Hello,

Our viticulture research group needs a four-wheeled inspection rover that drives between vine rows and records the plants from close by. We expect to take two a year. The budget is middling, and our technicians must be able to service the rover with hand tools.

It has to turn round in a clear alley 1.5 m wide and pass a 950 mm store door. It must stay below 1,000 mm at any camera aim and keep 80 mm clear of clods and cut canes. Empty, it may weigh 100 kg, so that four of us can lift it. It should reach 1 m/s, manage slopes of 15 degrees and carry 15 kg on top. It will tow a light soil sensor, and the hitch must stand a pull of 1,000 N.

The main camera looks square at the row on one side, with its lens at least 700 mm up. We want to aim it by hand, 80 degrees to either side of that and 25 degrees up and down. Branches will push on its housing with up to 150 N. The rover also needs forward views, a laser scanner that sees both rows, satellite positioning, and air temperature and humidity.

It works in dust, rain and strong sun. We need an hour and a half of driving and measuring per charge, on a 24 V system to suit our 8 A charger. Charging happens on board, in a closed store, so ventilation must follow EN 62485-2.

A stop button on the machine and a lost radio link must each stop the rover and hold it on the slope. If it dies among the vines, we want to push it out without tools.

Regards,
The field laboratory

The designer's answer:

## What the vineyard asks

At the mass limit the rover weighs 100 + 15 = 115 kg laden, or 1,128 N. Four cases size it:

- **Climbing 15 degrees:** 292 N of slope plus about 110 N of rolling drag, or 402 / 2 x 0.205 = 41 N m a side on 410 mm tyres.
- **Turning on the spot:** with side friction taken as 0.75, 0.75 x 1,128 x 0.2625 / 0.69 x 0.205 = 66 N m a side, or 77 N m with rolling drag.
- **One wheel carrying half the weight while it scrubs sideways:** 564 N down and 423 N across.
- **Outside forces:** 150 N on the camera and 1,000 N on the hitch.

## Turning round between the rows

| Choice | Taken | Alternative, and why it loses |
|---|---|---|
| Steering | Left and right sides driven at different speeds | Steered front wheels: at 35 degrees of lock the inner rear wheel circles at 525 / tan 35 = 750 mm, so the outer one sweeps a circle over 3 m across |
| Drive | One motor a side, chained to both wheels | A motor at each wheel: four gearheads and brakes, and a lifted wheel takes its motor's torque with it |
| Wheel support | Own axle in two bearings | Wheel on the gearhead's 20 mm shaft: 136 N m of bending gives 173 MPa and loads the gearhead's bearings |
| Springing | Soft tyres at 0.5 bar | Sprung arms: more joints in the dust, for little gain at 1 m/s |
| Battery | Two sealed lead units, 17 kg | Lithium: lighter, but dearer, and the estimated mass is within the limit without it |

With a 525 mm wheelbase and a 690 mm track, the tyre corners sweep a circle of 1.27 m. The width is 690 + 165 = 855 mm.

## Speed and torque at the wheels

Each side has a 350 W motor of 3,000 rpm and 1.1 N m, a 30:1 planetary gearhead, and sprockets of 14 and 30 teeth. The ratio is 64.3:1.

- **Speed:** 3,000 / 64.3 = 46.7 rpm, or 1.0 m/s.
- **Rated torque:** 1.1 x 64.3 x 0.77 = 54 N m a side. Peak is 105 N m.

Climbing lies within the rating. Turning on the spot needs the overload range, so it must be brief.

The gearmotor, brake and encoder reach 238 mm in from the rail, past the hull's middle. The two sets therefore lie 50 mm ahead of and behind it. The right side is the left turned half round, and the two drives share all their made pieces.

If one wheel takes all the torque, its chain pulls 105 / 0.0607 = 1,730 N. A bearing on the side wall, outboard of both chain rows, keeps the double sprocket from overhanging the gearhead. An acetal sleeve on a post, whose screw slides in a slot, tensions each lower run.

## Axles that spare the gearheads

The wheel's middle stands 87.5 mm outside the outer bearing. The worst wheel load bends the axle there by 564 x 0.0875 + 423 x 0.205 = 136 N m. In a 25 mm shaft that is 89 MPa, or about 107 MPa with peak torque. A notch factor of 2.5 makes the bending 222 MPa; heat-treated 42CrMo4 endures about 350 MPa.

The two 6205 bearings sit 101 mm apart, one on the side wall and one on an inner rail, so the wheel loads the inner one with 136 / 0.101 = 1.35 kN. The chain pulls at most 76.5 mm inside the outer bearing and adds 1,730 x 76.5 / 101 = 1.3 kN, roughly at right angles, which makes 1.9 kN. Spigots on four stays line rail and wall up. The outer bearing locates the axle. The inner one slides in its seat, so plate tolerances don't load it.

At peak torque the hub's key carries 8.4 kN on 17 x 3 mm, or 165 MPa, so the hub is 7075.

## A dry box that opens whole

The hull is 800 x 500 mm, of 3 mm 5052 sheet with 5 mm 6061 side walls, riveted and bonded to 25 mm angles. A welded steel box of equal thickness would weigh nearly three times as much, and thin sheet would warp near the bearing bores.

The deck clamps on 2 mm spacers, which squeeze its 3 mm foam by a third at the screws. The foam band is only 5 mm wide, so that the thin deck has less to squeeze between them. Two valves drain the floor. Two hooded air plugs of 8 cm2 each, low in the rear panel and high in the deck, exceed the 3.6 cm2 that EN 62485-2 asks here.

## Mast and hitch

Two slotted 40 x 40 posts carry the camera. At their feet, 150 N acts on a lever of 470 mm, or 35 N m a post. Tipping about the post's edge, 20 mm from its M8 screw, that pulls the screw with 1.8 kN. The mast's foot is screwed through the deck into a crossmember between the rails, so the deck sheet isn't left to hold it. Pan and tilt are clamped by hand tools and have solid stops.

The 5 mm steel tow eye is pulled 32.5 mm below its bolts. Across the bolt holes, 32.5 N m / 217 mm3 = 150 MPa, below the 235 MPa yield. A backing angle leads the pull into the floor.

## Power, stopping and leads

The batteries hold 648 Wh. They feed an 80 A fuse, an isolator, a contactor and a dual 32 A driver on the rear panel.

The stop button opens both channels of a safety relay, which cuts the driver's enable and the supply to contactor and brakes. A lost link makes the control board drop contactor and brakes too. Each spring-applied brake holds 2 x 64.3 = 129 N m a side before losses, against 30 N m on the slope. Pull cables to twist-lock knobs on the rear panel free both brakes.

The long battery leads run low beside the batteries and most signal leads under the deck. No lead passes through the deck: everything on it plugs into seven sockets in the rear panel.

## How two a year are made

At this volume nothing pays for a tool.

| Pieces | Material | Process and what it asks |
|---|---|---|
| Floor, deck, end panels, trays | 5052-H32 | Laser, folded where needed; inside bends equal to the thickness |
| Side walls, inner rails | 6061-T6 | Laser; fitted bores finished on a router in one set-up |
| Edge angles, slotted posts | 6063-T6 | Stock section, sawn, then drilled or tapped |
| Housings, stays, pan parts | 6061-T6 | Turned; fork and groove milled |
| Axles | 42CrMo4 | Turned, keyseats milled, seal track ground |
| Hubs | 7075-T6 | Turned, keyway broached |
| Sprockets | C45 | Turned, teeth milled, hardened |
| Tow eye and backing | S235 | Laser, bent, zinc plated |
| Switch box | PA12 | Printed in powder; bosses and socket in one piece |
| Gaskets | Foam | Laser-cut |

Wheels, gearmotors, chains, bearings, batteries, all electronics but the control board, sensors and the camera housing are bought.

## Assembly and service

1. Bond and rivet the hull, then fit tow eye, motor driver and isolator.
2. Fit stays, pinion housings and the four axle cartridges to the walls.
3. Lower each rail with its gearmotor, and slide it onto axles and stays.
4. Join the chains, then fit guards, crossmembers, the remaining electronics and batteries.
5. Close the deck, build the sensors on it and fit the wheels.

For service, draw seven plugs and undo the deck's edge and crossmember screws. The deck then lifts off with mast and sensors. Hex keys, spanners, a cross-head screwdriver and circlip pliers do the rest, with a knife for sealant and a puller for bearings.

## Check against the brief

| Target | Verdict |
|---|---|
| 1.5 m alley; 950 mm door | Met: 1.27 m circle; 855 mm |
| Below 1,000 mm | Met: about 886 mm at full tilt |
| 80 mm clearance | Met: 97.6 mm under the rivet heads, before the soft tyres settle by a few millimetres |
| 100 kg empty | To be weighed: budget 75 kg, but the plate work may bring it to about 86 kg |
| 1 m/s | To be tested: 1.0 m/s at rated motor speed, with no margin for the soft tyres' settling; if short, the sprocket ratio must change |
| 15 degree slope | Climbing met: 41 of 54 N m, which leaves about 125 N for the towed sensor. Turning there to be tested: about 105 N m at the mass limit, or 82 N m at 90 kg laden, against a peak of 105. The mass limit thus needs stronger motors, or turns on flatter ground if the lab agrees |
| 15 kg payload | Climbing torque met. The load has to sit on both sides of the deck camera, lashed to four M6 nuts; the deck's sag is to be tested |
| Hitch, 1,000 N | Eye and backing met: 150 MPa; rear panel and floor to be tested |
| Lens height and aim | Met: at least 745 mm, at full downward tilt; 90 degrees each way, 30 up and down. The clamps take tools; if the lab wants none, they need levers |
| 150 N on the camera | Posts and their screws met: about 8 and 55 MPa with the push at the housing's top, against 170 and 450. Twist of the open crossmember to be worked out, slip of the pan and tilt clamps to be tested |
| Other sensors | All fitted, but the air probe reads high in the sun until it gets a radiation shield. The scanner sees both rows, but the tyres hide what lies more than about 18 degrees below its level |
| 1.5 h run | To be tested: about 1.8 h at 265 W (180 W for steady driving on the level, 85 W for electronics and brakes), with three quarters of 648 Wh usable; slopes and turns take more, and may call for larger batteries |
| 24 V, 8 A charging, ventilation | Charger and air openings met: 8 cm2 each for 3.6. EN 62485-2 also keeps sparks about 314 mm from the batteries' own vents, and the contactor is nearer, so a label or interlock must keep the isolator off while charging; the store needs its own air openings |
| Stop and hold | Met by torque; stopping distance to be tested |
| Pushing without tools | Release met; pushing force to be tested |
| Rain, dust and sun | To be tested; heat in the hull to be worked out for the batteries |
| Middling cost | Not costed |

Two more weaknesses stay open. Long turns on the spot overload the motors: the control board needs a time limit, to be worked out from their heating. The deck bows between its screws, up to 280 mm apart, and eases the seal there: it needs more screws if the rain test finds leaks. The camera covers one row per pass, as asked.

design.py (build123d, millimetres) builds the pieces and their assembly, and ends with product, the parts list, where each made piece names the folder of its shop programs. Its other words: bodies: what moves as one, the first standing still; joins: how the copies of a body hold; joints: a tree, each at 0 in the pose drawn; stops: copies that meet at the end of a range; couples: gears, screws, belts and cables; rolls: how it runs on the floor; cables: drawn only; order: each copy with the way it comes from, and how far; show: about six seconds of the product at work; along: threaded on before the wire is fixed; carries: the load of its use; yearly: how many are made in a year; spec: the ratings, loads, sizes and flows of such a product; drives: what moves each axis; tools: tool points with their payload. Part 1 of 5:

FILE: design.py
"""Skid-steer vineyard rover. z is up, the front points to -y, and the robot's left is +x."""

import math

from build123d import *


# ---------------------------------------------------------------- hull
HULL_W, HULL_L, HULL_Z, DECK_Z = 500, 800, 100, 312
SHEET, WALL_T, RAIL_T = 3, 5, 6
ANGLE, ANGLE_T = 25, 3
GASKET_T, GASKET_GAP, GASKET_W, GASKET_EAR = 3, 2, 5, 16  # soft closed-cell foam (14 to 30 kPa to ASTM D1056), squeezed by a third at the screws
DECK_SPACER_D, LID_SPACER_D = 10, 7  # the screws clamp on these, and not on the foam
RIVET_HOLE, UPRIGHT_GAUGE, FLAT_GAUGE = 4.2, 14, 16  # rivet lines, from an angle's corner; the holes are cleared together before riveting
FLOOR_Z = HULL_Z + ANGLE_T + SHEET
DECK_UNDER = DECK_Z - SHEET
RIM_Z = DECK_UNDER - GASKET_GAP
WALL_H = RIM_Z - ANGLE_T - FLOOR_Z
WALL_OUT = HULL_W / 2 - ANGLE_T
WALL_IN = WALL_OUT - WALL_T
PANEL_OUT = HULL_L / 2 - ANGLE_T
PANEL_IN = PANEL_OUT - SHEET
PANEL_FLANGE, CORNER_GAUGE, CORNER_ROWS = 30, 20, (-55, 0, 55)
END_RIVETS = [30 * k for k in range(-7, 8)]
SIDE_RIVETS = [90 * k for k in range(-4, 5)]
FLOOR_END_RIVETS = (-195, -75, 75, 195)
FLOOR_SIDE_RIVETS = [90 * k + 45 for k in range(-4, 4)]
DECK_END_SCREWS, DECK_SIDE_SCREWS = (-83, 83), (-366, -140, 140, 366)
STRIP_ROWS = (HULL_Z + UPRIGHT_GAUGE, RIM_Z - UPRIGHT_GAUGE)
CLEAR = {3: 3.4, 4: 4.5, 5: 5.5, 6: 6.6, 8: 9, 10: 11}
PITCH = {3: 0.5, 4: 0.7, 5: 0.8, 6: 1, 8: 1.25, 10: 1.5, 16: 2}
CORE = {3: 2.5, 4: 3.3, 5: 4.2, 6: 5, 8: 6.8, 10: 8.5}
CLINCH = {4: (5.4, 7.9, 2), 5: (6.4, 8.7, 2), 6: (8.7, 11, 4)}  # hole, body, height
BLIND_NUT, BLIND_NUT_L, BLIND_NUT_THREAD, BLIND_NUT_SHANK = {4: 6.35, 5: 7.95, 6: 11}, 11.2, 7.1, 1.4  # closed-end clinch nuts, which keep rain out
GLAND_HOLE = 20.5  # M20 x 1.5
DRAINS, DRAIN_D, DRAIN_STEM, DRAIN_HOLE, DRAIN_CIRCLE = [(185, 355), (-185, -355)], 24, 5, 4, 16  # umbrella valves under the floor
# The batteries are charged in place. EN 62485-2 asks an inlet and a high outlet of 3.6 cm2 for them, and each air plug has 8
AIR_THREAD, AIR_BORE, AIR_HOOD_D, AIR_INLET_AT, AIR_OUTLET_AT = 40, 32, 62, (190, 165), (0, 285)
POST_SINK = 18  # ISO 10642 M8
CAMERA_HOLE, CAMERA_SINK, CAMERA_HEAD = 6.8, 15, 13.5  # 1/4-20 UNC countersunk camera screw

# ---------------------------------------------------------------- wheels
TYRE_D, TYRE_W, TRACK, WHEELBASE = 410, 165, 690, 525
AXLE_Z, AXLE_Y, WHEEL_X = TYRE_D / 2, WHEELBASE / 2, TRACK / 2
LUG_PITCHES = 14
BEAD_R, RIM_T, RIM_HALF_W, RIM_BEND = 88.9, 3, 61, 4  # 7-inch bead seat; the tyres run at 0.5 bar
RIM_DISC, RIM_WELL_R, RIM_LEDGE, RIM_LIP_R = 6, 68, 22, 105
STUD_CIRCLE, HUB_PILOT, VALVE_R, VALVE_D, WHEEL_WASHER_T = 90, 50, 77, 8, 2
HUB_D, HUB_FLANGE, HUB_BOSS_D, HUB_IN, HUB_OUT, HUB_WINDOW, HUB_WINDOW_CIRCLE = 112, 10, 44, 300, 350, 22, 80
HUB_FACE = WHEEL_X - RIM_DISC / 2

# ---------------------------------------------------------------- axles, all
RAIL_IN, RAIL_L, RAIL_TOP = 160, 690, 285
RAIL_OUT = RAIL_IN + RAIL_T
SHAFT_D, SHAFT_PLAY, SHAFT_GRIP, SEAL_TRACK_D = 25, 0.02, 0.01, 32  # the seal's track is also the bearing's shoulder, for which a 6205 asks 31
BEARING_D, BEARING_W, SEAL_D, SEAL_W = 52, 15, 47, 7  # 6205-2RS; seal 32 x 47 x 7
CIRCLIP_T, CIRCLIP_GROOVE_D, CIRCLIP_GROOVE_W, CIRCLIP_LAND = 2, 55, 2.15, 5  # DIN 472, 52 x 2
HOUSING_D, HOUSING_FLANGE, HOUSING_BOSS_D, HOUSING_H = 88, 10, 62, 28
HOUSING_PILOT, HOUSING_SPIGOT, HOUSING_CIRCLE, HOUSING_THROAT = 62, 4, 76, 42
PILOT_PLAY, PILOT_LEAD, SEAT_GRIP = 0.06, 0.5, 0.015  # M7, for a load that stands still on the outer ring
SEAT_PLAY, END_FLOAT, INNER_HOUSING_H = 0.03, 1, 15  # the inner bearing slides in its seat, so that the plates' tolerances don't load it
OUTER_SEAT = CIRCLIP_LAND + CIRCLIP_T - HOUSING_SPIGOT
OUTER_BEARING_X = WALL_OUT + OUTER_SEAT
INNER_BEARING_X = RAIL_IN + HOUSING_SPIGOT - BEARING_W
SHOULDER_X = OUTER_BEARING_X + BEARING_W
DRAW = 0.5  # a shaft ends this far short, so that its washer clamps
AXLE_THREAD, AXLE_THREAD_L, AXLE_RELIEF_D, AXLE_RELIEF_L, AXLE_SCREW_THREAD = 16, 29, 13, 4, 24
AXLE_KEY, AXLE_KEYSEAT, HUB_KEY_X = (8, 7, 25), 4, 322  # DIN 6885
SPACER_D, WASHER_T, HUB_WASHER_D, HUB_WASHER_T = 32, 4, 36, 5
STAY_D, STAY_THREAD, STAY_SPOTS = 18, 16, [(y, z) for y in (-330, 330) for z in (-58, 62)]
DOWEL_D, DOWEL_L, STAY_WASHER_T = 10, 4, 3  # spigots in H8 holes, which line the rail's bearings up with the wall's

# ---------------------------------------------------------------- chain drive, all
CHAIN_PITCH, ROLLER_D, TOOTH_W, LINK_H = 12.7, 8.5, 7, 11.8  # ISO 606 08B-1
JOINING_PIN, JOINING_CLIP = 12.4, (9, 0.5)  # the joining link's pins reach so far from the chain's middle at most; its clip faces the side wall
LINK_SAG = 0.25  # a straight link lies inside the curve round the tensioner
PINION_TEETH, WHEEL_TEETH, PINION_TIP_D, WHEEL_TIP_D = 14, 30, 61.5, 126
TOOTH_SEAT_R, SEAT_ANGLE, FLANK_R = 4.4, 130, {PINION_TEETH: 20, WHEEL_TEETH: 40}  # ISO 606 tooth gap; the seat spans that angle less 90 / teeth
TOOTH_RELIEF, TOOTH_RELIEF_H = 1.3, 5  # on each side of a tooth, to lead the link plates in
ROW_PITCH = 24  # two single chains side by side, with room for their joining links
SPROCKET_L, SPROCKET_X, SPROCKET_HUB_D, PINION_HUB_D = ROW_PITCH + TOOTH_W, 177.5, 42, 40
PINION_NECK_D = 34
SPROCKET_WINDOW, SPROCKET_WINDOW_CIRCLE, SPROCKET_WINDOWS = 25, 75, 8
MOTOR_Y, GEAR_RATIO = -50, 30
MOTOR_D, MOTOR_PILOT, MOTOR_CIRCLE, MOTOR_SHAFT_D, MOTOR_SHOULDER, MOTOR_SHAFT_END = 80, 60, 70, 20, 4, 40  # output face of a size 80 gearhead
MOTOR_SPIGOT = 50
GEARHEAD_L, MOTOR_L, BRAKE_L, ENCODER_L, ROTOR_D = 70, 120, 28, 20, 10
MOTOR_KEY, MOTOR_KEYSEAT = (6, 6, 28), 3.5  # DIN 6885
JOURNAL_D, PINION_BEARING_D, PINION_BEARING_W, PINION_BEARING_X = 30, 47, 9, 219  # 6906-2RS, outboard of both chains
PINION_HOUSING_D, PINION_HOUSING_CIRCLE, PINION_SCREW_ROOM = 56, 38, 14
LEVER_PIVOT, LEVER_ARM, LEVER_BACK, RELEASE_STROKE, SHEATH_D = 42, 30, 20, 10, 5  # the brake's hand release, and its pull cable
SHORT_SPAN, SHORT_LINKS, LONG_SPAN, LONG_LINKS = AXLE_Y + MOTOR_Y, 56, AXLE_Y - MOTOR_Y, 72
SLEEVE_D, SLEEVE_L, TENSIONER_D, TENSIONER_HEAD_D, TENSIONER_THREAD = 36, 49, 24, 28, 20
TENSIONER_TRAVEL, TENSIONER_SLACK = 32, 4  # the slot takes up 1.5% of chain wear and more
RAIL_ANGLE_RIVETS, RAIL_ANGLE_SCREWS = (-300, -200, 0, 200, 300), (-330, -120, 120, 330)
RAIL_ANGLE_HOLE = 7  # the stays place the rail, and its foot follows
RAIL_WINDOWS = [(-153, 28, 100, 74), (41, -9, 86, 110), (166, -30, 76, 68)]  # y, z from the axle, length, height
CROSS_Y, CROSS_W, CROSS_TAB, CROSS_LIP, CROSS_SCREW_Z = 65, 70, 46, 25, 273
CROSS_SCREWS = [(x, y) for x in (-55, 55) for y in (-15, 15)]
SADDLE, SADDLE_X, SADDLE_OPENING = (50, 58, 6), 103, (42, 35)
GUARD_T, GUARD_L, GUARD_TAB_Y, GUARD_TAB_W, GUARD_TAB_H, GUARD_SCREW_Z = 1, 660, 285, 50, 22, 273

# ---------------------------------------------------------------- batteries and electronics, all
BATTERY, BATTERY_Y, BATTERY_POLE, POLE_D, POLE_H = (165, 125, 175), 172, (62, 42), 16, 12
TRAY_T, TRAY_LIP, TRAY_PLAY, MAT_T = 2, 22, 2, 3
BATTERY_PAD, BATTERY_PAD_Z = (80, 12), 15  # 3 mm foam tape on the tray's lips, squeezed to the play
TRAY_RIVETS = [(x, y) for x in (-55, 55) for y in (-40, 40)]
ROD_X, BAR_W, BAR_T = 98, 25, 5
BATTERY_Z = FLOOR_Z + TRAY_T + MAT_T
BATTERY_TOP = BATTERY_Z + BATTERY[2]
NOSE_TRAY, NOSE_Y, MOUNT_D, MOUNT_H = (264, 132), -307, 15, 15
NOSE_MOUNTS = [(x, y) for x in (-122, 122) for y in (-57, 57)]
NOSE_Z = FLOOR_Z + MOUNT_H + TRAY_T
EAR_T, NOSE_EARS = 3, 57
COMPUTER, COMPUTER_X = (120, 100, 48), 65
SWITCH, SWITCH_X = (66, 100, 28), -35
RADIO, RADIO_X = (50, 100, 24), -100
CONVERTER, CONVERTER_SPOT, CONVERTER_EARS = (60, 70, 28), (165, 35), 42
BOARD, BOARD_AT, BOARD_Z, BOARD_T, BOARD_CORNER = (110, 84), (55, 287), 115, 1.6, 2
BOARD_PLUGS = {"supply": (-34, 32), "converters": (-18, 32), "stop": (-3, 32), "contactor": (8, 32), "left brake": (20.5, 32), "right brake": (35, 32), "precharge": (49, 22),
               "left encoder": (-32, -33), "right encoder": (-14, -33), "driver": (3, -33), "computer": (19, -33), "lamp": (34, -33)}
BOARD_HOLES = [(x, y) for x in (-50, 50) for y in (-37, 37)]
FUSE_AT, CONTACTOR_AT, POWER_EARS, FUSE_STUDS = (-36, 285), (-96, 285), 34, 30
BRANCH_FUSES, BRANCH_AT, BRANCH_EARS = (38, 40, 18), (-88, 346), 27
SAFETY_RELAY, SAFETY_AT, SAFETY_EARS = (24, 84, 90), (95, 364), 49
DRIVER, DRIVER_AT, DRIVER_HOLES = (100, 76, 26), (-110, 168), [(x, y) for x in (-42, 42) for y in (-30, 30)]
SOCKET_Z, ISOLATOR_X, SENSOR_SOCKET_X, CHARGE_X, DATA_SOCKET_X = 255, -147, -89, 0, (86, 135)
LEAD_SOCKET_X = {"antenna": -200, "network": -48, "stop": 45, "usb": 176, "supply": 208}  # every lead of the deck is plugged in here, or at a data socket
SMALL_BARREL, SOCKET_MOUTH_H, PLUG_AXIS, PLUG_REACH = 16, 10, 24, 30
DATA_MOUTH, LEAD_MOUTH, ANTENNA_MOUTH = 24, 12, 11.1  # RJ45 coupling M24 x 1.5, M12 x 1, TNC 7/16-28
DATA_FLANGE, DUST_CAP_D, DUST_CAP_H, DUST_CAPS = 42, 36, 14, [(112, 200), (108, 150)]
CORD_D, CORD_GRIP = 2, 6
RELEASE_X, RELEASE_Z, RELEASE_NOSE, RELEASE_TAIL = 24, 210, 20, 38
TOW_T, TOW_W, TOW_Z, TOW_BOLTS, TOW_BOLT_Z, TOW_FLOOR_Y = 5, 70, 135, (-20, 20), 170, 350
TOW_RISE, TOW_REACH, TOW_EYE_D, BACKING_BEND = 50, 68, 22, 20

# ---------------------------------------------------------------- front panel and deck
PANEL_CAMERA_AT, LAMP_AT, VENT_AT, VENT_HOLE = (-106, 196), (-126, 255), (-147, 197), 12.5
BEZEL_D, BEZEL_L, BEZEL_SEAT, BEZEL_MOUTH, BEZEL_CIRCLE, PANEL_CAMERA_D = 50, 48, 28, 43, 42, 32
BEZEL_SET_SCREW, BEZEL_THREAD = 19, 8  # from the panel
BEZEL_RING_SEAT, BEZEL_RING_DEPTH = 35.2, 2.7  # O-ring 32 x 2
PLATE_W, PLATE_FRONT, PLATE_REAR = 184, -396, -88
BLOCK_T, FOOT_BAR, FOOT_Y, FOOT_SCREWS, FOOT_STEM = 10, (160, 36), -335, (-70, 70), (36, 75)
BULLET_D, BULLET_L, BULLET_Y, BULLET_RISE = 70, 200, -285, 45
PLINTH, PLINTH_AT, PLINTH_SCREWS, IMU_EARS = (120, 76), (-15, -128), (-50, 50), 30
IMU, RECEIVER, RECEIVER_AT, RECEIVER_EARS = (40, 48, 14), (50, 38, 24), (172, -112), 25
USB_HUB, USB_HUB_AT, USB_HUB_EARS = (34, 40, 24), (126, -142), 26
JUNCTION, JUNCTION_AT, JUNCTION_EARS = (30, 34, 28), (-92, -CROSS_Y), 23
LASHING_SPOTS = [(x, y) for x in (-160, 160) for y in (-350, -165)]  # M6, for the payload
DECK_CLIP, DECK_CLIP_OPENING, DECK_CLIPS = (32, 16, 12), (26, 7), [(136, 150), (136, 320), (-146, 300)]
FOOT_T, STALK_FOOT, STALK_FOOT_SCREWS = 8, (74, 44), [(38, -12), (38, 12)]
POST_PINS, POST_PIN_D, POST_PIN_L = [(-15, -15), (15, 15)], 6, 16  # they stand in the profile's corner hollows, and keep it from turning
DOME_STALK_AT, DOME_STALK_L, DOME_D, DOME_H = (228, 88), 90, 80, 58
PUCK_STALK_AT, PUCK_STALK_L, PUCK_STALK_D, PUCK_D, PUCK_H = (-242, 88), 82, 30, 76, 28
BOX_AT, BOX_YAW, BOX_POST_L = (-222, 305), 15, 94
BOX_W, BOX_FRONT, BOX_REAR, BOX_H, BOX_SLOPE, BOX_WALL, BOX_FLOOR, LID_T = 96, -58, 112, 70, 11, 3, 5, 3
BOX_BOSS, STOP_AT, STOP_HOLE, RESET_AT = 14, (-22, -48), 22.5, (27, 48)
BOX_SOCKET, BOX_SOCKET_H, BOX_SOCKET_PLAY, BOX_GASKET_W = 51, 10, 0.8, 7
WELL_AT, WELL_D, WELL_BORE = (4, 62), 20, 11  # a sealed tube through the box, for a driver on the deck screw under it
BOX_GLAND_AT, CHEEK_T, CHEEK_SCREWS = (20, 32), 2, [(y, z) for y in (-46, 102) for z in (14, 46)]
SCANNER_Z, SCANNER_HOLES = 420, [(-20, 20), (20, -20)]  # it sweeps both rows from behind the mast
BRACKET_W, BRACKET_FOOT, BRACKET_T, BRACKET_SCREWS = 60, 55, 4, [(-20, -38), (20, -38)]

# ---------------------------------------------------------------- mast and camera head
PROFILE, PROFILE_SLOT, PROFILE_R, PROFILE_THREAD = 40, 8, 4, 22  # 40 x 40, slot 8
POST_X, POST_L, MAST_FOOT = 85, 300, (216, 64)
MAST_KEEPERS, KEEPER_CLEAR = [(-25, 0), (25, 0)], 11  # these keep the mast on the deck when that is lifted off
MAST_RING_SEAT, MAST_RING_DEPTH = 12, 1.5  # O-rings 8 x 2 round the through screws
TOP_T, TOP_W, TOP_ROUND, TOP_HOLE = 4, 44, 90, 18
PEDESTAL_D, PEDESTAL_H, NECK_D, PEDESTAL_CIRCLE = 84, 42, 44, 56
SPIGOT_D, SPIGOT_L, PAN_SCREW_SEAT, PAN_PIN_R, PAN_GROOVE_W, PAN_GROOVE_DEPTH = 22, 16, 12, 16.5, 4.4, 5
PAN_SCREW_ROOM, PAN_THREAD, PAN_PIN_HOLE, PAN_PIN_DEPTH, PEDESTAL_THREAD = 16, 20, 3.97, 8, 12
YOKE_H, YOKE_FLOOR, YOKE_FLATS, PIVOT_H, PIVOT_HOLE = 56, 15, 36, 40, 8.1
KEEL_T, KEEL_PLAY, KEEL_L, KEEL_RISE, KEEL_SHOULDER, KEEL_R, KEEL_SCREWS = 14, 0.2, 92, 34, 12, 21, (-35, 35)
LOCK_R, LOCK_SLOT_W = 15, 5.4
PAN, PAN_RANGE, TILT, TILT_RANGE = 12, 90, 9, 30
CASE, CASE_R, CASE_WALL, CASE_FRONT, CASE_REAR = 100, 30, 3, -62, 65
FRONT_CAP_L, FRONT_CAP_FACE, REAR_CAP_L = 17, 82, 85
CAP_SPIGOT, CAP_WALL, CAP_PLAY = 5, 3, 1
WINDOW, GLASS = (56, 58), (66, 68, 3)
SHIELD_T, SHIELD_GAP, SHIELD_EDGE, SHIELD_TIP, SHIELD_HEEL, SHIELD_REAR = 1.5, 6, 2, -98, -74, 104
SHIELD_SCREWS, SHIELD_SCREW_Z, PROBE_X, PROBE_D = (-50, 52), 11, -10, 40
CLIP, CLIP_T, CLIP_X, CLIP_Z = (60, 30), 7, 80, -14
CLIP_LUG, CLIP_PIN, CLIP_HOOK, CLIP_OPEN, KEEPER = 10, 3, 48, 60, (6, 10, 5)
CASE_GLAND_X, CAMERA_X, CAMERA_TRAY = 105, 10, (84, 38)
POST_Z = DECK_Z + FOOT_T
TOP_Z = POST_Z + POST_L + TOP_T
PAN_Z = TOP_Z + PEDESTAL_H

UP, DOWN, LEFT, RIGHT, FRONT, REAR = (0, 0, 1), (0, 0, -1), (1, 0, 0), (-1, 0, 0), (0, -1, 0), (0, 1, 0)
STAND = (Align.CENTER, Align.CENTER, Align.MIN)
HANG = (Align.CENTER, Align.CENTER, Align.MAX)


# ================================================================ features
def at(x, y, z, way=UP, turn=0):
    """A place whose z points that way; if that is level, its y points up."""
    across = Vector(LEFT) if way[2] else Vector(UP).cross(Vector(way))
    return Plane((x, y, z), x_dir=across, z_dir=way).location * Rot(0, 0, turn)


def polar(radius, degrees):
    return (radius * math.cos(math.radians(degrees)), radius * math.sin(math.radians(degrees)))


def ring(diameter, count, start=0):
    return [polar(diameter / 2, start + 360 * k / count) for k in range(count)]


def shifted(spots, x, y):
    return [(u + x, v + y) for u, v in spots]


def half_section(*corners):
    """The section of a turned piece, through corners (diameter, z) or (diameter, z, chamfer)."""
    spots, points = [Vector(c[0] / 2, c[1]) for c in corners], []
    for k, (corner, spot) in enumerate(zip(corners, spots)):
        sides = (spots[k - 1], spots[(k + 1) % len(spots)])
        points += [spot + (side - spot).normalized() * corner[2] for side in sides] if len(corner) > 2 else [spot]
    with BuildSketch(Plane.XZ, mode=Mode.PRIVATE) as sketch:
        Polygon(*points, align=None)
    return sketch.sketch


def turn(*corners, mode=Mode.ADD):
    revolve(half_section(*corners), Axis.Z, mode=mode)


def plate(length, width, thickness, corner=3, centre=(0, 0)):
    with BuildSketch(mode=Mode.PRIVATE) as sketch:
        with Locations(centre):
            RectangleRounded(length, width, corner)
    extrude(sketch.sketch, thickness)


def block(length, width, height, x=0, y=0, z=0, mode=Mode.ADD):
    with Locations((x, y, z)):
        Box(length, width, height, align=STAND, mode=mode)


def boss(diameter, height, *places, mode=Mode.ADD):
    with Locations(*places):
        Cylinder(diameter / 2, height, align=STAND, mode=mode)


def holes(diameter, spots, depth=None):
    with Locations(*spots):
        Hole(diameter / 2, depth)


def blind_threads(size, depth, places):
    """Tapped so deep, and drilled three pitches deeper."""
    holes(size, places, depth)
    holes(CORE[size], places, depth + 3 * PITCH[size])


def countersinks(places, hole, head):
    with Locations(*places):
        CounterSinkHole(hole / 2, head / 2, counter_sink_angle=90)


def flange(way, reach, length, height, thickness, radius=None, shift=0):
    """Bends a flange up from a plate on z = 0; its outer face lies at reach, that way."""
    radius = radius or thickness
    outer, along = radius + thickness, Vector(way).cross(Vector(UP))
    plane = Plane(Vector(way) * (reach - outer) + along * shift, x_dir=way, z_dir=along)
    with BuildSketch(plane, mode=Mode.PRIVATE) as sketch:
        with BuildLine():
            RadiusArc((0, 0), (outer, outer), -outer)
            Polyline((outer, outer), (outer, height), (radius, height), (radius, outer))
            RadiusArc((radius, outer), (0, thickness), radius)
            Line((0, thickness), (0, 0))
        make_face()
    extrude(sketch.sketch, length / 2, both=True)


def hexagon(flats, height, z=0, mode=Mode.ADD):
    with BuildSketch(Plane.XY.offset(z), mode=Mode.PRIVATE) as sketch:
        RegularPolygon(flats / 2, 6, major_radius=False)
    extrude(sketch.sketch, height, mode=mode)


def keyseat(key, depth, diameter, z):
    """A round-ended seat on the +x side of a shaft along z."""
    with BuildSketch(Plane.YZ.offset(diameter / 2 - depth), mode=Mode.PRIVATE) as sketch:
        with Locations((0, z)):
            SlotOverall(key[2], key[0], rotation=90)
    extrude(sketch.sketch, 2 * depth, mode=Mode.SUBTRACT)


def keyway_top(key, seat, diameter):
    return diameter / 2 - seat + key[1] + 0.3


def keyway(key, seat, diameter, z0, z1):
    top = keyway_top(key, seat, diameter)
    block(top, key[0], z1 - z0, x=top / 2, z=z0, mode=Mode.SUBTRACT)


# ================================================================ chain geometry
def pitch_radius(teeth):
    return CHAIN_PITCH / 2 / math.sin(math.pi / teeth)


def chain_runs(span, lift):
    """Arcs and straights of a chain, as (links, point at a fraction). The pinion is at the origin, the wheel at x = span, the tensioner halfway at y = lift."""
    wheels = [(0j, pitch_radius(PINION_TEETH)), (span + 0j, pitch_radius(WHEEL_TEETH)), (complex(span / 2, lift), -(SLEEVE_D + LINK_H) / 2 - LINK_SAG)]
    normals = []
    for (a, ra), (b, rb) in zip(wheels, wheels[1:] + wheels[:1]):
        normals.append(math.atan2((b - a).imag, (b - a).real) + math.acos((ra - rb) / abs(b - a)))
    on = lambda k, angle: wheels[k % 3][0] + complex(*polar(wheels[k % 3][1], math.degrees(angle)))
    arc = lambda k, start, sweep, links: (links, lambda f: on(k, start + f * sweep))
    line = lambda k: (abs(on(k + 1, normals[k]) - on(k, normals[k])) / CHAIN_PITCH, lambda f: on(k, normals[k]) * (1 - f) + on(k + 1, normals[k]) * f)
    leave, wrap, bend, enter = ((a - b) % math.tau for a, b in ((math.pi, normals[0]), (normals[0], normals[1]), (normals[2], normals[1]), (normals[2], math.pi)))
    return [
        arc(0, math.pi, -leave, leave * PINION_TEETH / math.tau), line(0),
        arc(1, normals[0], -wrap, wrap * WHEEL_TEETH / math.tau), line(1),
        arc(2, normals[1], bend, -bend * wheels[2][1] / CHAIN_PITCH), line(2),
        arc(0, normals[2], -enter, enter * PINION_TEETH / math.tau)]


def tensioner_lift(span, links):
    """The height at which the tensioner takes up all the slack."""
    low, high = -66, -20
    for _ in range(40):
        middle = (low + high) / 2
        low, high = (middle, high) if sum(n for n, _ in chain_runs(span, middle)) < links else (low, middle)
    return low


def chain_pins(span, links):
    pins, passed = [], 0
    for count, point in chain_runs(span, tensioner_lift(span, links)):
        pins += [point((k - passed) / count) for k in range(len(pins), links) if k <= passed + count]
        passed += count
    return pins


def sprocket_phase(span, links):
    """The angle of a tooth gap of the wheel sprocket."""
    pin = max(chain_pins(span, links), key=lambda p: p.real) - span
    return math.degrees(math.atan2(pin.imag, pin.real))


def tooth_gap(teeth, tip_d, inset=0):
    """Half the gap on +x: root, end of the roller seat, and the flank's end beyond the tips. The flank leaves the seat on its tangent."""
    roller, way = Vector(pitch_radius(teeth), 0), Vector(*polar(1, 180 - (SEAT_ANGLE - 90 / teeth) / 2))
    seat, flank = TOOTH_SEAT_R - inset, FLANK_R[teeth]
    centre = roller + way * (TOOTH_SEAT_R + flank)
    swing = next(a / 10 for a in range(900) if (centre - way.rotate(Axis.Z, a / 10) * flank).length > tip_d / 2 + 0.3)
    return roller - Vector(seat, 0), roller + way * seat, centre - way.rotate(Axis.Z, swing) * (flank + inset)


def tooth_row(tip_d, z):
    """Corners of a row's half section, from its lower face at z round to its upper one."""
    foot = tip_d - 2 * TOOTH_RELIEF_H
    return [(foot, z), (tip_d, z + TOOTH_RELIEF), (tip_d, z + TOOTH_W - TOOTH_RELIEF), (foot, z + TOOTH_W)]


def cut_teeth(teeth, tip_d):
    root, seat, tip = ((p.X, p.Y) for p in tooth_gap(teeth, tip_d))
    with BuildSketch(mode=Mode.PRIVATE) as gap:
        with BuildLine():
            RadiusArc(seat, tip, -FLANK_R[teeth])
            Line(tip, (tip_d / 2 + 2, 0))
            mirror(about=Plane.XZ)
            ThreePointArc(seat, root, (seat[0], -seat[1]))
        make_face()
    with BuildSketch(mode=Mode.PRIVATE) as gaps:
        with PolarLocations(0, teeth):
            add(gap.sketch)
    extrude(gaps.sketch, SPROCKET_L, dir=UP, mode=Mode.SUBTRACT)


# y and height over the axle of each tensioner, on the left side
TENSIONERS = [(MOTOR_Y - SHORT_SPAN / 2, tensioner_lift(SHORT_SPAN, SHORT_LINKS)), (MOTOR_Y + LONG_SPAN / 2, tensioner_lift(LONG_SPAN, LONG_LINKS))]

# ================================================================ hole patterns that two pieces share
AXLE_SPOTS = [(-AXLE_Y, 0), (AXLE_Y, 0)]
HOUSING_SCREWS = [spot for y, z in AXLE_SPOTS for spot in shifted(ring(HOUSING_CIRCLE, 4, 45), y, z)]
MOTOR_SCREWS = shifted(ring(MOTOR_CIRCLE, 4, 45), MOTOR_Y, 0)
PINION_HOUSING_SCREWS = shifted(ring(PINION_HOUSING_CIRCLE, 3, 90), MOTOR_Y, 0)
SIDE_STRIP_SPOTS = [(y, z - AXLE_Z) for z in STRIP_ROWS for y in SIDE_RIVETS]
END_STRIP_SPOTS = [(x, z - AXLE_Z) for z in STRIP_ROWS for x in END_RIVETS]
CORNER_SPOTS = [(s * (PANEL_OUT - CORNER_GAUGE), z) for s in (-1, 1) for z in CORNER_ROWS]
RAIL_RIVET_SPOTS = [(y, FLOOR_Z + UPRIGHT_GAUGE - AXLE_Z) for y in RAIL_ANGLE_RIVETS]
CROSS_TAB_SCREWS = (-15, 15)
RAIL_CROSS_SPOTS = [(s * CROSS_Y + y, CROSS_SCREW_Z - AXLE_Z) for s in (-1, 1) for y in CROSS_TAB_SCREWS]
RAIL_GUARD_SPOTS = [(s * GUARD_TAB_Y, GUARD_SCREW_Z - AXLE_Z) for s in (-1, 1)]
RAIL_CONVERTER_SPOTS = shifted([(-CONVERTER_EARS, 0), (CONVERTER_EARS, 0)], *CONVERTER_SPOT)


def edge_spots(ends, sides):
    """Spots on the flat legs of the four edge angles."""
    return [(x, s * (HULL_L / 2 - FLAT_GAUGE)) for s in (-1, 1) for x in ends] + [(s * (HULL_W / 2 - FLAT_GAUGE), y) for s in (1, -1) for y in sides]


def spots_on(place, spots):
    return [tuple((place * Pos(*spot)).position)[:2] for spot in spots]


FLOOR_RIVET_SPOTS = edge_spots(FLOOR_END_RIVETS, FLOOR_SIDE_RIVETS)
DECK_SCREW_SPOTS = edge_spots(DECK_END_SCREWS, DECK_SIDE_SCREWS)
TRAY_RIVET_SPOTS = shifted(TRAY_RIVETS, 0, -BATTERY_Y) + shifted(TRAY_RIVETS, 0, BATTERY_Y)
RAIL_FLOOR_SPOTS = [(s * (RAIL_IN - FLAT_GAUGE), y) for s in (1, -1) for y in RAIL_ANGLE_SCREWS]
ROD_SPOTS = [(x, y) for y in (-BATTERY_Y, BATTERY_Y) for x in (-ROD_X, ROD_X)]
POWER_SPOTS = ([(x, y + ear) for x, y in (FUSE_AT, CONTACTOR_AT) for ear in (-POWER_EARS, POWER_EARS)]
               + [(x + s * ears, y) for (x, y), ears in ((BRANCH_AT, BRANCH_EARS), (SAFETY_AT, SAFETY_EARS)) for s in (-1, 1)])
NOSE_UNIT_SPOTS = [(x, ear) for x in (COMPUTER_X, SWITCH_X, RADIO_X) for ear in (-NOSE_EARS, NOSE_EARS)]
STALK_FEET = [at(*DOME_STALK_AT, DECK_Z, turn=180), at(*PUCK_STALK_AT, DECK_Z), at(*BOX_AT, DECK_Z, turn=BOX_YAW)]
STALK_SPOTS = [spot for foot in STALK_FEET for spot in spots_on(foot, STALK_FOOT_SCREWS)]
PLATE_SPOTS = [(x, FOOT_Y) for x in FOOT_SCREWS] + shifted([(x, 0) for x in PLINTH_SCREWS], *PLINTH_AT)
RECEIVER_SPOTS = shifted([(0, -RECEIVER_EARS), (0, RECEIVER_EARS)], *RECEIVER_AT)
JUNCTION_SPOTS = shifted([(-JUNCTION_EARS, 0), (JUNCTION_EARS, 0)], *JUNCTION_AT)
CASE_SPOTS = shifted([(0, -USB_HUB_EARS), (0, USB_HUB_EARS)], *USB_HUB_AT) + JUNCTION_SPOTS
BRACKET_SPOTS = shifted(BRACKET_SCREWS, 0, HULL_L / 2)
KEEPER_SPOTS = shifted(MAST_KEEPERS, 0, CROSS_Y)
FRONT_CROSS_SPOTS, MAST_CROSS_SPOTS = shifted(CROSS_SCREWS, 0, -CROSS_Y), shifted(CROSS_SCREWS, 0, CROSS_Y)
BEZEL_SCREWS = ring(BEZEL_CIRCLE, 3, 90)
DECK_NUTS = {4: RECEIVER_SPOTS + CASE_SPOTS, 5: STALK_SPOTS + PLATE_SPOTS + KEEPER_SPOTS + BRACKET_SPOTS, 6: LASHING_SPOTS}
SOCKET_XS = (ISOLATOR_X, SENSOR_SOCKET_X, CHARGE_X, *DATA_SOCKET_X)
SMALL_SOCKET_SPOTS = [(x, SOCKET_Z) for x in LEAD_SOCKET_X.values()] + [(RELEASE_X, RELEASE_Z), (-RELEASE_X, RELEASE_Z)]
LID_L = (BOX_REAR - BOX_FRONT) / math.cos(math.radians(BOX_SLOPE))
LID_PLACE = Pos(0, (BOX_FRONT + BOX_REAR) / 2, BOX_H + LID_L / 2 * math.sin(math.radians(BOX_SLOPE))) * Rot(BOX_SLOPE, 0, 0)
BOX_RIM = LID_PLACE * Pos(0, 0, -GASKET_GAP)
LID_SCREWS = [(s * (BOX_W / 2 - 8), t * (LID_L / 2 - 10)) for s in (-1, 1) for t in (-1, 1)]
LID_WELL = (WELL_AT[0], (WELL_AT[1] - (BOX_FRONT + BOX_REAR) / 2) / math.cos(math.radians(BOX_SLOPE)))


# ================================================================ hull
def make_floor():
    with BuildPart() as floor:
        plate(2 * WALL_OUT - 1, 2 * PANEL_OUT - 1, SHEET)
        holes(RIVET_HOLE, FLOOR_RIVET_SPOTS + TRAY_RIVET_SPOTS + shifted(BOARD_HOLES, *BOARD_AT))
        holes(CLINCH[4][0], POWER_SPOTS)
        holes(CLINCH[5][0], RAIL_FLOOR_SPOTS)
        holes(CLINCH[6][0], ROD_SPOTS)
        holes(CLEAR[4], shifted(NOSE_MOUNTS, 0, NOSE_Y))
        holes(CLEAR[8], [(x, TOW_FLOOR_Y) for x in TOW_BOLTS])
        holes(DRAIN_STEM, DRAINS)
        holes(DRAIN_HOLE, [spot for drain in DRAINS for spot in shifted(ring(DRAIN_CIRCLE, 4), *drain)])
    return floor.part


def make_side_wall():
    with BuildPart() as wall:
        plate(2 * PANEL_OUT, WALL_H, WALL_T, corner=1)
        countersinks([(y, z, WALL_T) for y, z in AXLE_SPOTS], HOUSING_PILOT, HOUSING_PILOT + 2 * PILOT_LEAD)
        holes(DOWEL_D, STAY_SPOTS + [(MOTOR_Y, 0)])
        holes(CLEAR[6], HOUSING_SCREWS)
        holes(CLEAR[5], PINION_HOUSING_SCREWS)
        holes(RIVET_HOLE, SIDE_STRIP_SPOTS + CORNER_SPOTS)
    return wall.part


def end_panel():
    """The outer face lies on z = 0; both ends are folded in, to be riveted to the side walls."""
    block(2 * (WALL_IN - 2 * SHEET), WALL_H, SHEET)
    for way in (LEFT, RIGHT):
        flange(way, WALL_IN, WALL_H, PANEL_FLANGE, SHEET)
    holes(RIVET_HOLE, END_STRIP_SPOTS)
    holes(RIVET_HOLE, [at(0, y, CORNER_GAUGE, LEFT) for y in CORNER_ROWS])


def make_front_panel():
    camera, lamp, vent = ((-x, z - AXLE_Z) for x, z in (PANEL_CAMERA_AT, LAMP_AT, VENT_AT))
    with BuildPart() as panel:
        end_panel()
        holes(PANEL_CAMERA_D + 1, [camera])
        holes(CLEAR[3], shifted(BEZEL_SCREWS, *camera))
        holes(GLAND_HOLE, [lamp])
        holes(VENT_HOLE, [vent])
    return panel.part


def make_rear_panel():
    with BuildPart() as panel:
        end_panel()
        holes(GLAND_HOLE, [(x, SOCKET_Z - AXLE_Z) for x in SOCKET_XS])
        holes(SMALL_BARREL + 0.5, shifted(SMALL_SOCKET_SPOTS, 0, -AXLE_Z))
        holes(AIR_THREAD + 0.5, shifted([AIR_INLET_AT], 0, -AXLE_Z))
        holes(CLEAR[4], shifted(DRIVER_HOLES, DRIVER_AT[0], DRIVER_AT[1] - AXLE_Z))
        holes(CLEAR[8], [(x, TOW_BOLT_Z - AXLE_Z) for x in TOW_BOLTS])
    return panel.part


def make_corner_seal():
    """Sealant that fills the gutter between a panel's bend and the side wall, from floor to rim"""
    bend = 2 * SHEET
    with BuildPart() as seal:
        block(bend, bend, WALL_H, x=bend / 2, y=bend / 2)
        boss(2 * bend, WALL_H, (0, 0, 0), mode=Mode.SUBTRACT)
    return seal.part


def angle_bar(length, rivets, flat_holes, flat_d, mitred=True):
    """25 x 25 x 3 angle with its corner on the x axis, one leg along +y and one along +z."""
    with BuildPart() as bar:
        with BuildSketch(Plane.YZ):
            Polygon((0, 0), (ANGLE, 0), (ANGLE, ANGLE_T), (ANGLE_T, ANGLE_T), (ANGLE_T, ANGLE), (0, ANGLE), align=None)
        extrude(amount=length / 2, both=True)
        if mitred:
            with BuildSketch():
                Trapezoid(length, ANGLE, 45, align=(Align.CENTER, Align.MIN))
            extrude(amount=ANGLE, mode=Mode.INTERSECT)
        holes(RIVET_HOLE, [at(x, 0, UPRIGHT_GAUGE, FRONT) for x in rivets])
        holes(flat_d, [(x, FLAT_GAUGE) for x in flat_holes])
    return bar.part


def make_top_end_angle():
    return angle_bar(HULL_W, END_RIVETS, DECK_END_SCREWS, CLINCH[5][0])


def make_top_side_angle():
    return angle_bar(HULL_L, SIDE_RIVETS, DECK_SIDE_SCREWS, CLINCH[5][0])


def make_bottom_end_angle():
    return angle_bar(HULL_W, END_RIVETS, FLOOR_END_RIVETS, RIVET_HOLE)


def make_bottom_side_angle():
    return angle_bar(HULL_L, SIDE_RIVETS, FLOOR_SIDE_RIVETS, RIVET_HOLE)


def make_rail_angle():
    return angle_bar(RAIL_L, RAIL_ANGLE_RIVETS, RAIL_ANGLE_SCREWS, RAIL_ANGLE_HOLE, mitred=False)


def make_deck_gasket():
    """A band flush with the deck's edge, with an ear round each spacer. It is narrow, so that the thin deck squeezes it between the screws too"""
    with BuildPart() as gasket:
        with BuildSketch() as outline:
            Rectangle(HULL_W, HULL_L)
            Rectangle(HULL_W - 2 * GASKET_W, HULL_L - 2 * GASKET_W, mode=Mode.SUBTRACT)
            with Locations(*[(x, 0) for x in DECK_END_SCREWS]):
                Rectangle(GASKET_EAR, HULL_L)
            with Locations(*[(0, y) for y in DECK_SIDE_SCREWS]):
                Rectangle(HULL_W, GASKET_EAR)
            Rectangle(HULL_W - 2 * ANGLE, HULL_L - 2 * ANGLE, mode=Mode.SUBTRACT)
            fillet(outline.vertices(), 3)
        extrude(amount=GASKET_T)
        holes(DECK_SPACER_D, DECK_SCREW_SPOTS)
    return gasket.part


def make_deck():
    with BuildPart() as deck:
        plate(HULL_W, HULL_L, SHEET)
        holes(CLEAR[5], DECK_SCREW_SPOTS)
        holes(CLEAR[6], FRONT_CROSS_SPOTS + MAST_CROSS_SPOTS)
        for size, spots in DECK_NUTS.items():
            holes(CLINCH[size][0], spots)
        holes(AIR_THREAD + 0.5, [AIR_OUTLET_AT])
    return deck.part


def make_inner_rail():
    with BuildPart() as rail:
        plate(RAIL_L, RAIL_TOP - FLOOR_Z, RAIL_T, centre=(0, (RAIL_TOP + FLOOR_Z) / 2 - AXLE_Z))
        with BuildSketch():
            for y, z, length, height in RAIL_WINDOWS:
                with Locations((y, z)):
                    RectangleRounded(length, height, 12)
            with Locations(*[(y, round(z) + TENSIONER_TRAVEL / 2 - TENSIONER_SLACK) for y, z in TENSIONERS]):
                SlotCenterToCenter(TENSIONER_TRAVEL, CLEAR[8], rotation=90)
        extrude(amount=RAIL_T, mode=Mode.SUBTRACT)
        countersinks([at(y, z, 0, DOWN) for y, z in AXLE_SPOTS], HOUSING_PILOT, HOUSING_PILOT + 2 * PILOT_LEAD)
        countersinks([at(MOTOR_Y, 0, 0, DOWN)], MOTOR_PILOT, MOTOR_PILOT + 2 * PILOT_LEAD)
        holes(DOWEL_D, STAY_SPOTS)
        holes(CLEAR[6], HOUSING_SCREWS + MOTOR_SCREWS)
        holes(RIVET_HOLE, RAIL_RIVET_SPOTS)
        holes(5, RAIL_CROSS_SPOTS)
        holes(4, RAIL_GUARD_SPOTS + RAIL_CONVERTER_SPOTS)
    return rail.part


def make_rail_stay():
    """Its shoulders space wall and rail, and its spigots dowel them together."""
    length, spigot = WALL_IN - RAIL_OUT, DOWEL_D - SEAT_PLAY
    with BuildPart() as stay:
        turn((0, -DOWEL_L), (spigot, -DOWEL_L, 0.5), (spigot, 0), (STAY_D, 0, 0.5), (STAY_D, length, 0.5), (spigot, length), (spigot, length + DOWEL_L, 0.5), (0, length + DOWEL_L))
        blind_threads(6, STAY_THREAD, [(0, 0, -DOWEL_L), (0, 0, length + DOWEL_L)])
    return stay.part


def make_crossmember():
    """A channel that lies back up under the deck, with a tab to each rail."""
    with BuildPart() as channel:
        bend = 2 * SHEET
        block(2 * (RAIL_IN - bend), CROSS_W - 2 * bend, SHEET)
        for way in (LEFT, RIGHT):
            flange(way, RAIL_IN, CROSS_W - 4 * bend, CROSS_TAB, SHEET)
        for way in (FRONT, REAR):
            flange(way, CROSS_W / 2, 2 * (RAIL_IN - 2 * bend), CROSS_LIP, SHEET)
        holes(CLINCH[6][0], CROSS_SCREWS)
        holes(KEEPER_CLEAR, MAST_KEEPERS + shifted(JUNCTION_SPOTS, 0, CROSS_Y))
        holes(CLEAR[5], [at(0, y, DECK_UNDER - CROSS_SCREW_Z, LEFT) for y in CROSS_TAB_SCREWS])
    return channel.part


def make_chain_guard():
    """Drawn upside down, with x = 0 on the rail's inner face."""
    with BuildPart() as guard:
        plate(WALL_IN - RAIL_IN - GUARD_T - 4, GUARD_L, GUARD_T, centre=((WALL_IN - RAIL_IN + GUARD_T - 4) / 2, 0))
        for shift in (-GUARD_TAB_Y, GUARD_TAB_Y):
            flange(RIGHT, GUARD_T, GUARD_TAB_W, GUARD_TAB_H, GUARD_T, shift=shift)
        holes(CLEAR[4], [at(0, y, RAIL_TOP + 2 * GUARD_T - GUARD_SCREW_Z, LEFT) for y in (-GUARD_TAB_Y, GUARD_TAB_Y)])
    return guard.part


def make_tow_eye():
    with BuildPart() as eye:
        with BuildSketch():
            with BuildLine():
                RadiusArc((TOW_REACH - TOW_W / 2, -TOW_W / 2), (TOW_REACH - TOW_W / 2, TOW_W / 2), -TOW_W / 2)
                Polyline((TOW_REACH - TOW_W / 2, TOW_W / 2), (2 * TOW_T, TOW_W / 2), (2 * TOW_T, -TOW_W / 2), (TOW_REACH - TOW_W / 2, -TOW_W / 2))
            make_face()
        extrude(amount=TOW_T, dir=UP)
        flange(RIGHT, 0, TOW_W, TOW_RISE, TOW_T)
        holes(TOW_EYE_D, [(TOW_REACH - TOW_EYE_D - 3, 0)])
        holes(CLEAR[8], [at(0, y, TOW_BOLT_Z - TOW_Z, LEFT) for y in TOW_BOLTS])
    return eye.part


def make_tow_backing():
    """Takes the pull from the rear panel into the floor; its wide bend clears the rivets."""
    start, end = BACKING_BEND + TOW_T, PANEL_IN - TOW_FLOOR_Y + 13
    with BuildPart() as backing:
        block(end - start, TOW_W, TOW_T, x=(start + end) / 2)
        flange(RIGHT, 0, TOW_W, TOW_Z + TOW_RISE - FLOOR_Z, TOW_T, BACKING_BEND)
        holes(CLEAR[8], [(PANEL_IN - TOW_FLOOR_Y, y) for y in TOW_BOLTS])
        holes(CLEAR[8], [at(0, y, TOW_BOLT_Z - FLOOR_Z, LEFT) for y in TOW_BOLTS])
    return backing.part


# ================================================================ axles and drive
def housing(seat, shoulder, height, *mouth):
    """The flange's face is z = 0, and the 6205 goes in from the pilot's end."""
    pilot = HOUSING_PILOT - PILOT_PLAY
    turn((seat, -HOUSING_SPIGOT, 0.5), (pilot, -HOUSING_SPIGOT, 0.5), (pilot, 0), (HOUSING_D, 0, 0.5),
         (HOUSING_D, HOUSING_FLANGE, 1), (HOUSING_BOSS_D, HOUSING_FLANGE), (HOUSING_BOSS_D, height, 1),
         *mouth, (HOUSING_THROAT, shoulder), (seat, shoulder))
    holes(6, ring(HOUSING_CIRCLE, 4, 45))


def make_bearing_housing():
    """Its bearing locates the axle: the shoulder takes the outward thrust, and a circlip the inward. The far end takes the shaft seal."""
    with BuildPart() as piece:
        housing(BEARING_D - SEAT_GRIP, OUTER_SEAT + BEARING_W, HOUSING_H, (SEAL_D, HOUSING_H, 0.8), (SEAL_D, HOUSING_H - SEAL_W), (HOUSING_THROAT, HOUSING_H - SEAL_W))
        boss(CIRCLIP_GROOVE_D, CIRCLIP_GROOVE_W, (0, 0, OUTER_SEAT - CIRCLIP_T), mode=Mode.SUBTRACT)
    return piece.part


def make_inner_housing():
    """Its bearing floats, and takes no thrust."""
    with BuildPart() as piece:
        housing(BEARING_D + SEAT_PLAY, BEARING_W - HOUSING_SPIGOT + END_FLOAT, INNER_HOUSING_H, (HOUSING_THROAT, INNER_HOUSING_H, 0.5))
    return piece.part


PINION_HOUSING_H = WALL_IN - PINION_BEARING_X
PINION_WASHER_FLOOR = PINION_HOUSING_H - PINION_BEARING_W - WASHER_T - 2 * END_FLOAT
PINION_SCREW_FLOOR = PINION_WASHER_FLOOR - 5


def make_pinion_housing():
    """A cup on the side wall, which is z = 0. The pinion's outboard bearing slides in it."""
    seat, spigot = PINION_BEARING_D + SEAT_PLAY, DOWEL_D - PILOT_PLAY
    with BuildPart() as cup:
        turn((0, -DOWEL_L), (spigot, -DOWEL_L, 0.5), (spigot, 0), (PINION_HOUSING_D, 0, 0.5), (PINION_HOUSING_D, PINION_HOUSING_H, 1), (seat, PINION_HOUSING_H, 0.8),
             (seat, PINION_WASHER_FLOOR), (PINION_SCREW_ROOM, PINION_WASHER_FLOOR), (PINION_SCREW_ROOM, PINION_SCREW_FLOOR), (0, PINION_SCREW_FLOOR))
        holes(5, ring(PINION_HOUSING_CIRCLE, 3, 90))
    return cup.part


AXLE_START, AXLE_HUB, AXLE_NECK = (x - SHOULDER_X for x in (INNER_BEARING_X + DRAW, HUB_IN, HUB_OUT - DRAW))
AXLE_END = AXLE_NECK + AXLE_THREAD_L
AXLE_KEYS = (SPROCKET_X + SPROCKET_L / 2 - SHOULDER_X, HUB_KEY_X - SHOULDER_X)


def make_axle():
    """The outer bearing's shoulder is z = 0, and the wheel lies toward +z. The seal goes on from that end, over a taper."""
    slide, tight = SHAFT_D - SHAFT_PLAY, SHAFT_D + SHAFT_GRIP
    with BuildPart() as axle:
        turn((0, AXLE_START), (slide, AXLE_START, 1), (slide, -BEARING_W - 1), (tight, -BEARING_W), (tight, 0),
             (SEAL_TRACK_D, 0, 0.4), (SEAL_TRACK_D, AXLE_HUB - 3), (SEAL_TRACK_D - 2, AXLE_HUB), (slide, AXLE_HUB), (slide, AXLE_NECK, 1),
             (AXLE_RELIEF_D, AXLE_NECK), (AXLE_RELIEF_D, AXLE_NECK + AXLE_RELIEF_L), (AXLE_THREAD, AXLE_NECK + AXLE_RELIEF_L),
             (AXLE_THREAD, AXLE_END, 1.5), (0, AXLE_END))
        blind_threads(10, AXLE_SCREW_THREAD, [(0, 0, AXLE_START)])
        for z in AXLE_KEYS:
            keyseat(AXLE_KEY, AXLE_KEYSEAT, SHAFT_D, z)
    return axle.part


def collar(bore, outside, length):
    with BuildPart() as piece:
        turn((bore, 0, 0.4), (outside, 0, 0.4), (outside, length, 0.4), (bore, length, 0.4))
    return piece.part


def make_inner_spacer():
    return collar(SHAFT_D + 0.2, SPACER_D, SPROCKET_X - INNER_BEARING_X - BEARING_W)


def make_outer_spacer():
    return collar(SHAFT_D + 0.2, SPACER_D, OUTER_BEARING_X - SPROCKET_X - SPROCKET_L)


def make_axle_washer():
    return collar(CLEAR[10], SPACER_D, WASHER_T)


def make_hub_washer():
    return collar(AXLE_THREAD + 0.5, HUB_WASHER_D, HUB_WASHER_T)


def make_pinion_washer():
    return collar(CLEAR[6], PINION_NECK_D, WASHER_T)


def make_wheel_sprocket():
    with BuildPart() as sprocket:
        turn((SHAFT_D, 0, 0.5), *tooth_row(WHEEL_TIP_D, 0), (SPROCKET_HUB_D, TOOTH_W),
             (SPROCKET_HUB_D, SPROCKET_L, 1), (SHAFT_D, SPROCKET_L, 0.5))
        cut_teeth(WHEEL_TEETH, WHEEL_TIP_D)
        holes(SPROCKET_WINDOW, ring(SPROCKET_WINDOW_CIRCLE, SPROCKET_WINDOWS))
        keyway(AXLE_KEY, AXLE_KEYSEAT, SHAFT_D, 0, SPROCKET_L)
    return sprocket.part


PINION_START = SPROCKET_X - RAIL_IN
PINION_NECK_L = PINION_START - MOTOR_SHOULDER
JOURNAL_START = PINION_BEARING_X - SPROCKET_X
JOURNAL_END = JOURNAL_START + PINION_BEARING_W - DRAW

def make_drive_sprocket():
    """Two rows of teeth over z = 0. The neck below reaches the shoulder of the gearhead's shaft, and the journal above carries the outboard bearing."""
    journal = JOURNAL_D + SHAFT_GRIP
    with BuildPart() as sprocket:
        turn((MOTOR_SHAFT_D, -PINION_NECK_L, 0.5), (PINION_NECK_D, -PINION_NECK_L, 1), (PINION_NECK_D, 0), *tooth_row(PINION_TIP_D, 0),
             (PINION_HUB_D, TOOTH_W), (PINION_HUB_D, ROW_PITCH), *tooth_row(PINION_TIP_D, ROW_PITCH), (PINION_NECK_D, SPROCKET_L),
             (PINION_NECK_D, JOURNAL_START, 0.4), (journal, JOURNAL_START), (journal, JOURNAL_END, 0.5), (MOTOR_SHAFT_D, JOURNAL_END, 0.5))
        cut_teeth(PINION_TEETH, PINION_TIP_D)
        keyway(MOTOR_KEY, MOTOR_KEYSEAT, MOTOR_SHAFT_D, -PINION_NECK_L, JOURNAL_END)
    return sprocket.part


def make_tensioner_post():
    neck = SLEEVE_L + 0.5
    with BuildPart() as post:
        turn((0, 0), (TENSIONER_D - 0.2, 0, 0.5), (TENSIONER_D - 0.2, neck), (TENSIONER_HEAD_D, neck), (TENSIONER_HEAD_D, neck + 4, 0.5), (0, neck + 4))
        blind_threads(8, TENSIONER_THREAD, [(0, 0, 0)])
    return post.part


def make_tensioner_sleeve():
    return collar(TENSIONER_D, SLEEVE_D, SLEEVE_L)


def make_hub():
    """The face that carries the rim is z = 0."""
    start, end, pilot = HUB_IN - HUB_FACE, HUB_OUT - HUB_FACE, HUB_PILOT - 0.3
    with BuildPart() as hub:
        turn((SHAFT_D, start, 0.5), (HUB_BOSS_D, start, 1), (HUB_BOSS_D, -HUB_FLANGE), (HUB_D, -HUB_FLANGE, 1), (HUB_D, 0, 1),
             (pilot, 0), (pilot, end, 1), (SHAFT_D, end, 0.5))
        holes(10, ring(STUD_CIRCLE, 4))
        holes(HUB_WINDOW, ring(HUB_WINDOW_CIRCLE, 4, 45))
        keyway(AXLE_KEY, AXLE_KEYSEAT, SHAFT_D, start, end)
    return hub.part


# ================================================================ battery and electronics carriers
def make_battery_tray():
    half_l, half_w = (side / 2 + TRAY_PLAY + TRAY_T for side in BATTERY[:2])
    bend = 2 * TRAY_T
    with BuildPart() as tray:
        block(2 * (half_l - bend), 2 * (half_w - bend), TRAY_T)
        for way in (LEFT, RIGHT):
            flange(way, half_l, 2 * (half_w - 3 * bend), TRAY_LIP, TRAY_T)
        for way in (FRONT, REAR):
            flange(way, half_w, 2 * (half_l - 3 * bend), TRAY_LIP, TRAY_T)
        holes(RIVET_HOLE, TRAY_RIVETS)
    return tray.part


def make_battery_mat():
    with BuildPart() as mat:
        plate(BATTERY[0] - 4, BATTERY[1] - 4, MAT_T)
        holes(10, TRAY_RIVETS)
    return mat.part


def make_battery_bar():
    with BuildPart() as bar:
        plate(2 * ROD_X + 22, BAR_W, BAR_T)
        holes(CLEAR[6], [(-ROD_X, 0), (ROD_X, 0)])
    return bar.part


def make_electronics_tray():
    with BuildPart() as tray:
        plate(*NOSE_TRAY, TRAY_T, corner=6)
        holes(CLEAR[4], NOSE_MOUNTS)
        holes(CLINCH[4][0], NOSE_UNIT_SPOTS)
    return tray.part


def make_control_board():
    with BuildPart() as board:
        plate(*BOARD, BOARD_T, corner=BOARD_CORNER)
        holes(3.2, BOARD_HOLES)
    return board.part


# ================================================================ sensors' mounts
def make_camera_bezel():
    with BuildPart() as bezel:
        turn((BEZEL_RING_SEAT, 0, 0.3), (BEZEL_D, 0, 0.5), (BEZEL_D, BEZEL_L, 1), (BEZEL_MOUTH, BEZEL_L, 0.5),
             (BEZEL_MOUTH, BEZEL_SEAT), (PANEL_CAMERA_D + 0.2, BEZEL_SEAT, 0.5), (PANEL_CAMERA_D + 0.2, BEZEL_RING_DEPTH), (BEZEL_RING_SEAT, BEZEL_RING_DEPTH))
        blind_threads(3, BEZEL_THREAD, BEZEL_SCREWS)
        holes(4, [at(0, -BEZEL_D / 2, BEZEL_SET_SCREW, FRONT)], BEZEL_D / 2)
    return bezel.part


def make_sensor_plate():
    with BuildPart() as piece:
        plate(PLATE_W, PLATE_REAR - PLATE_FRONT, SHEET, centre=(0, (PLATE_FRONT + PLATE_REAR) / 2))
        holes(CLEAR[5], PLATE_SPOTS + DECK_SCREW_SPOTS[:2])
    return piece.part


def make_camera_foot():
    with BuildPart() as foot:
        with BuildSketch() as outline:
            Rectangle(*FOOT_BAR)
            Rectangle(*FOOT_STEM, align=(Align.CENTER, Align.MIN))
            fillet(outline.vertices(), 6)
        extrude(amount=BLOCK_T)
        holes(CLEAR[5], [(x, 0) for x in FOOT_SCREWS])
        countersinks([at(0, BULLET_Y - FOOT_Y, 0, DOWN)], CAMERA_HOLE, CAMERA_SINK)
    return foot.part


def make_sensor_plinth():
    with BuildPart() as plinth:
        plate(*PLINTH, BLOCK_T, corner=5)
        holes(CLEAR[5], [(x, 0) for x in PLINTH_SCREWS])
        holes(4, [(-IMU_EARS, 0), (IMU_EARS, 0)])
    return plinth.part


def make_stalk_foot():
    with BuildPart() as foot:
        plate(*STALK_FOOT, FOOT_T, corner=6, centre=((STALK_FOOT[0] - STALK_FOOT[1]) / 2, 0))
        holes(CLEAR[5], STALK_FOOT_SCREWS)
        holes(POST_PIN_D, POST_PINS)
        countersinks([at(0, 0, 0, DOWN)], CLEAR[8], POST_SINK)
    return foot.part


def profile_section():
    half, lip = PROFILE / 2, 4
    slot = [(half + 1, PROFILE_SLOT / 2), (half - lip, PROFILE_SLOT / 2), (half - lip, 10), (half - lip - 3, 10), (7.5, 4.5)]
    with BuildSketch(mode=Mode.PRIVATE) as section:
        RectangleRounded(PROFILE, PROFILE, PROFILE_R)
        Circle(CORE[8] / 2, mode=Mode.SUBTRACT)
        with PolarLocations(0, 4):
            Polygon(*slot, *[(x, -y) for x, y in reversed(slot)], align=None, mode=Mode.SUBTRACT)
        with GridLocations(PROFILE - 10, PROFILE - 10, 2, 2):
            RectangleRounded(6, 6, 2, mode=Mode.SUBTRACT)
    return section.sketch
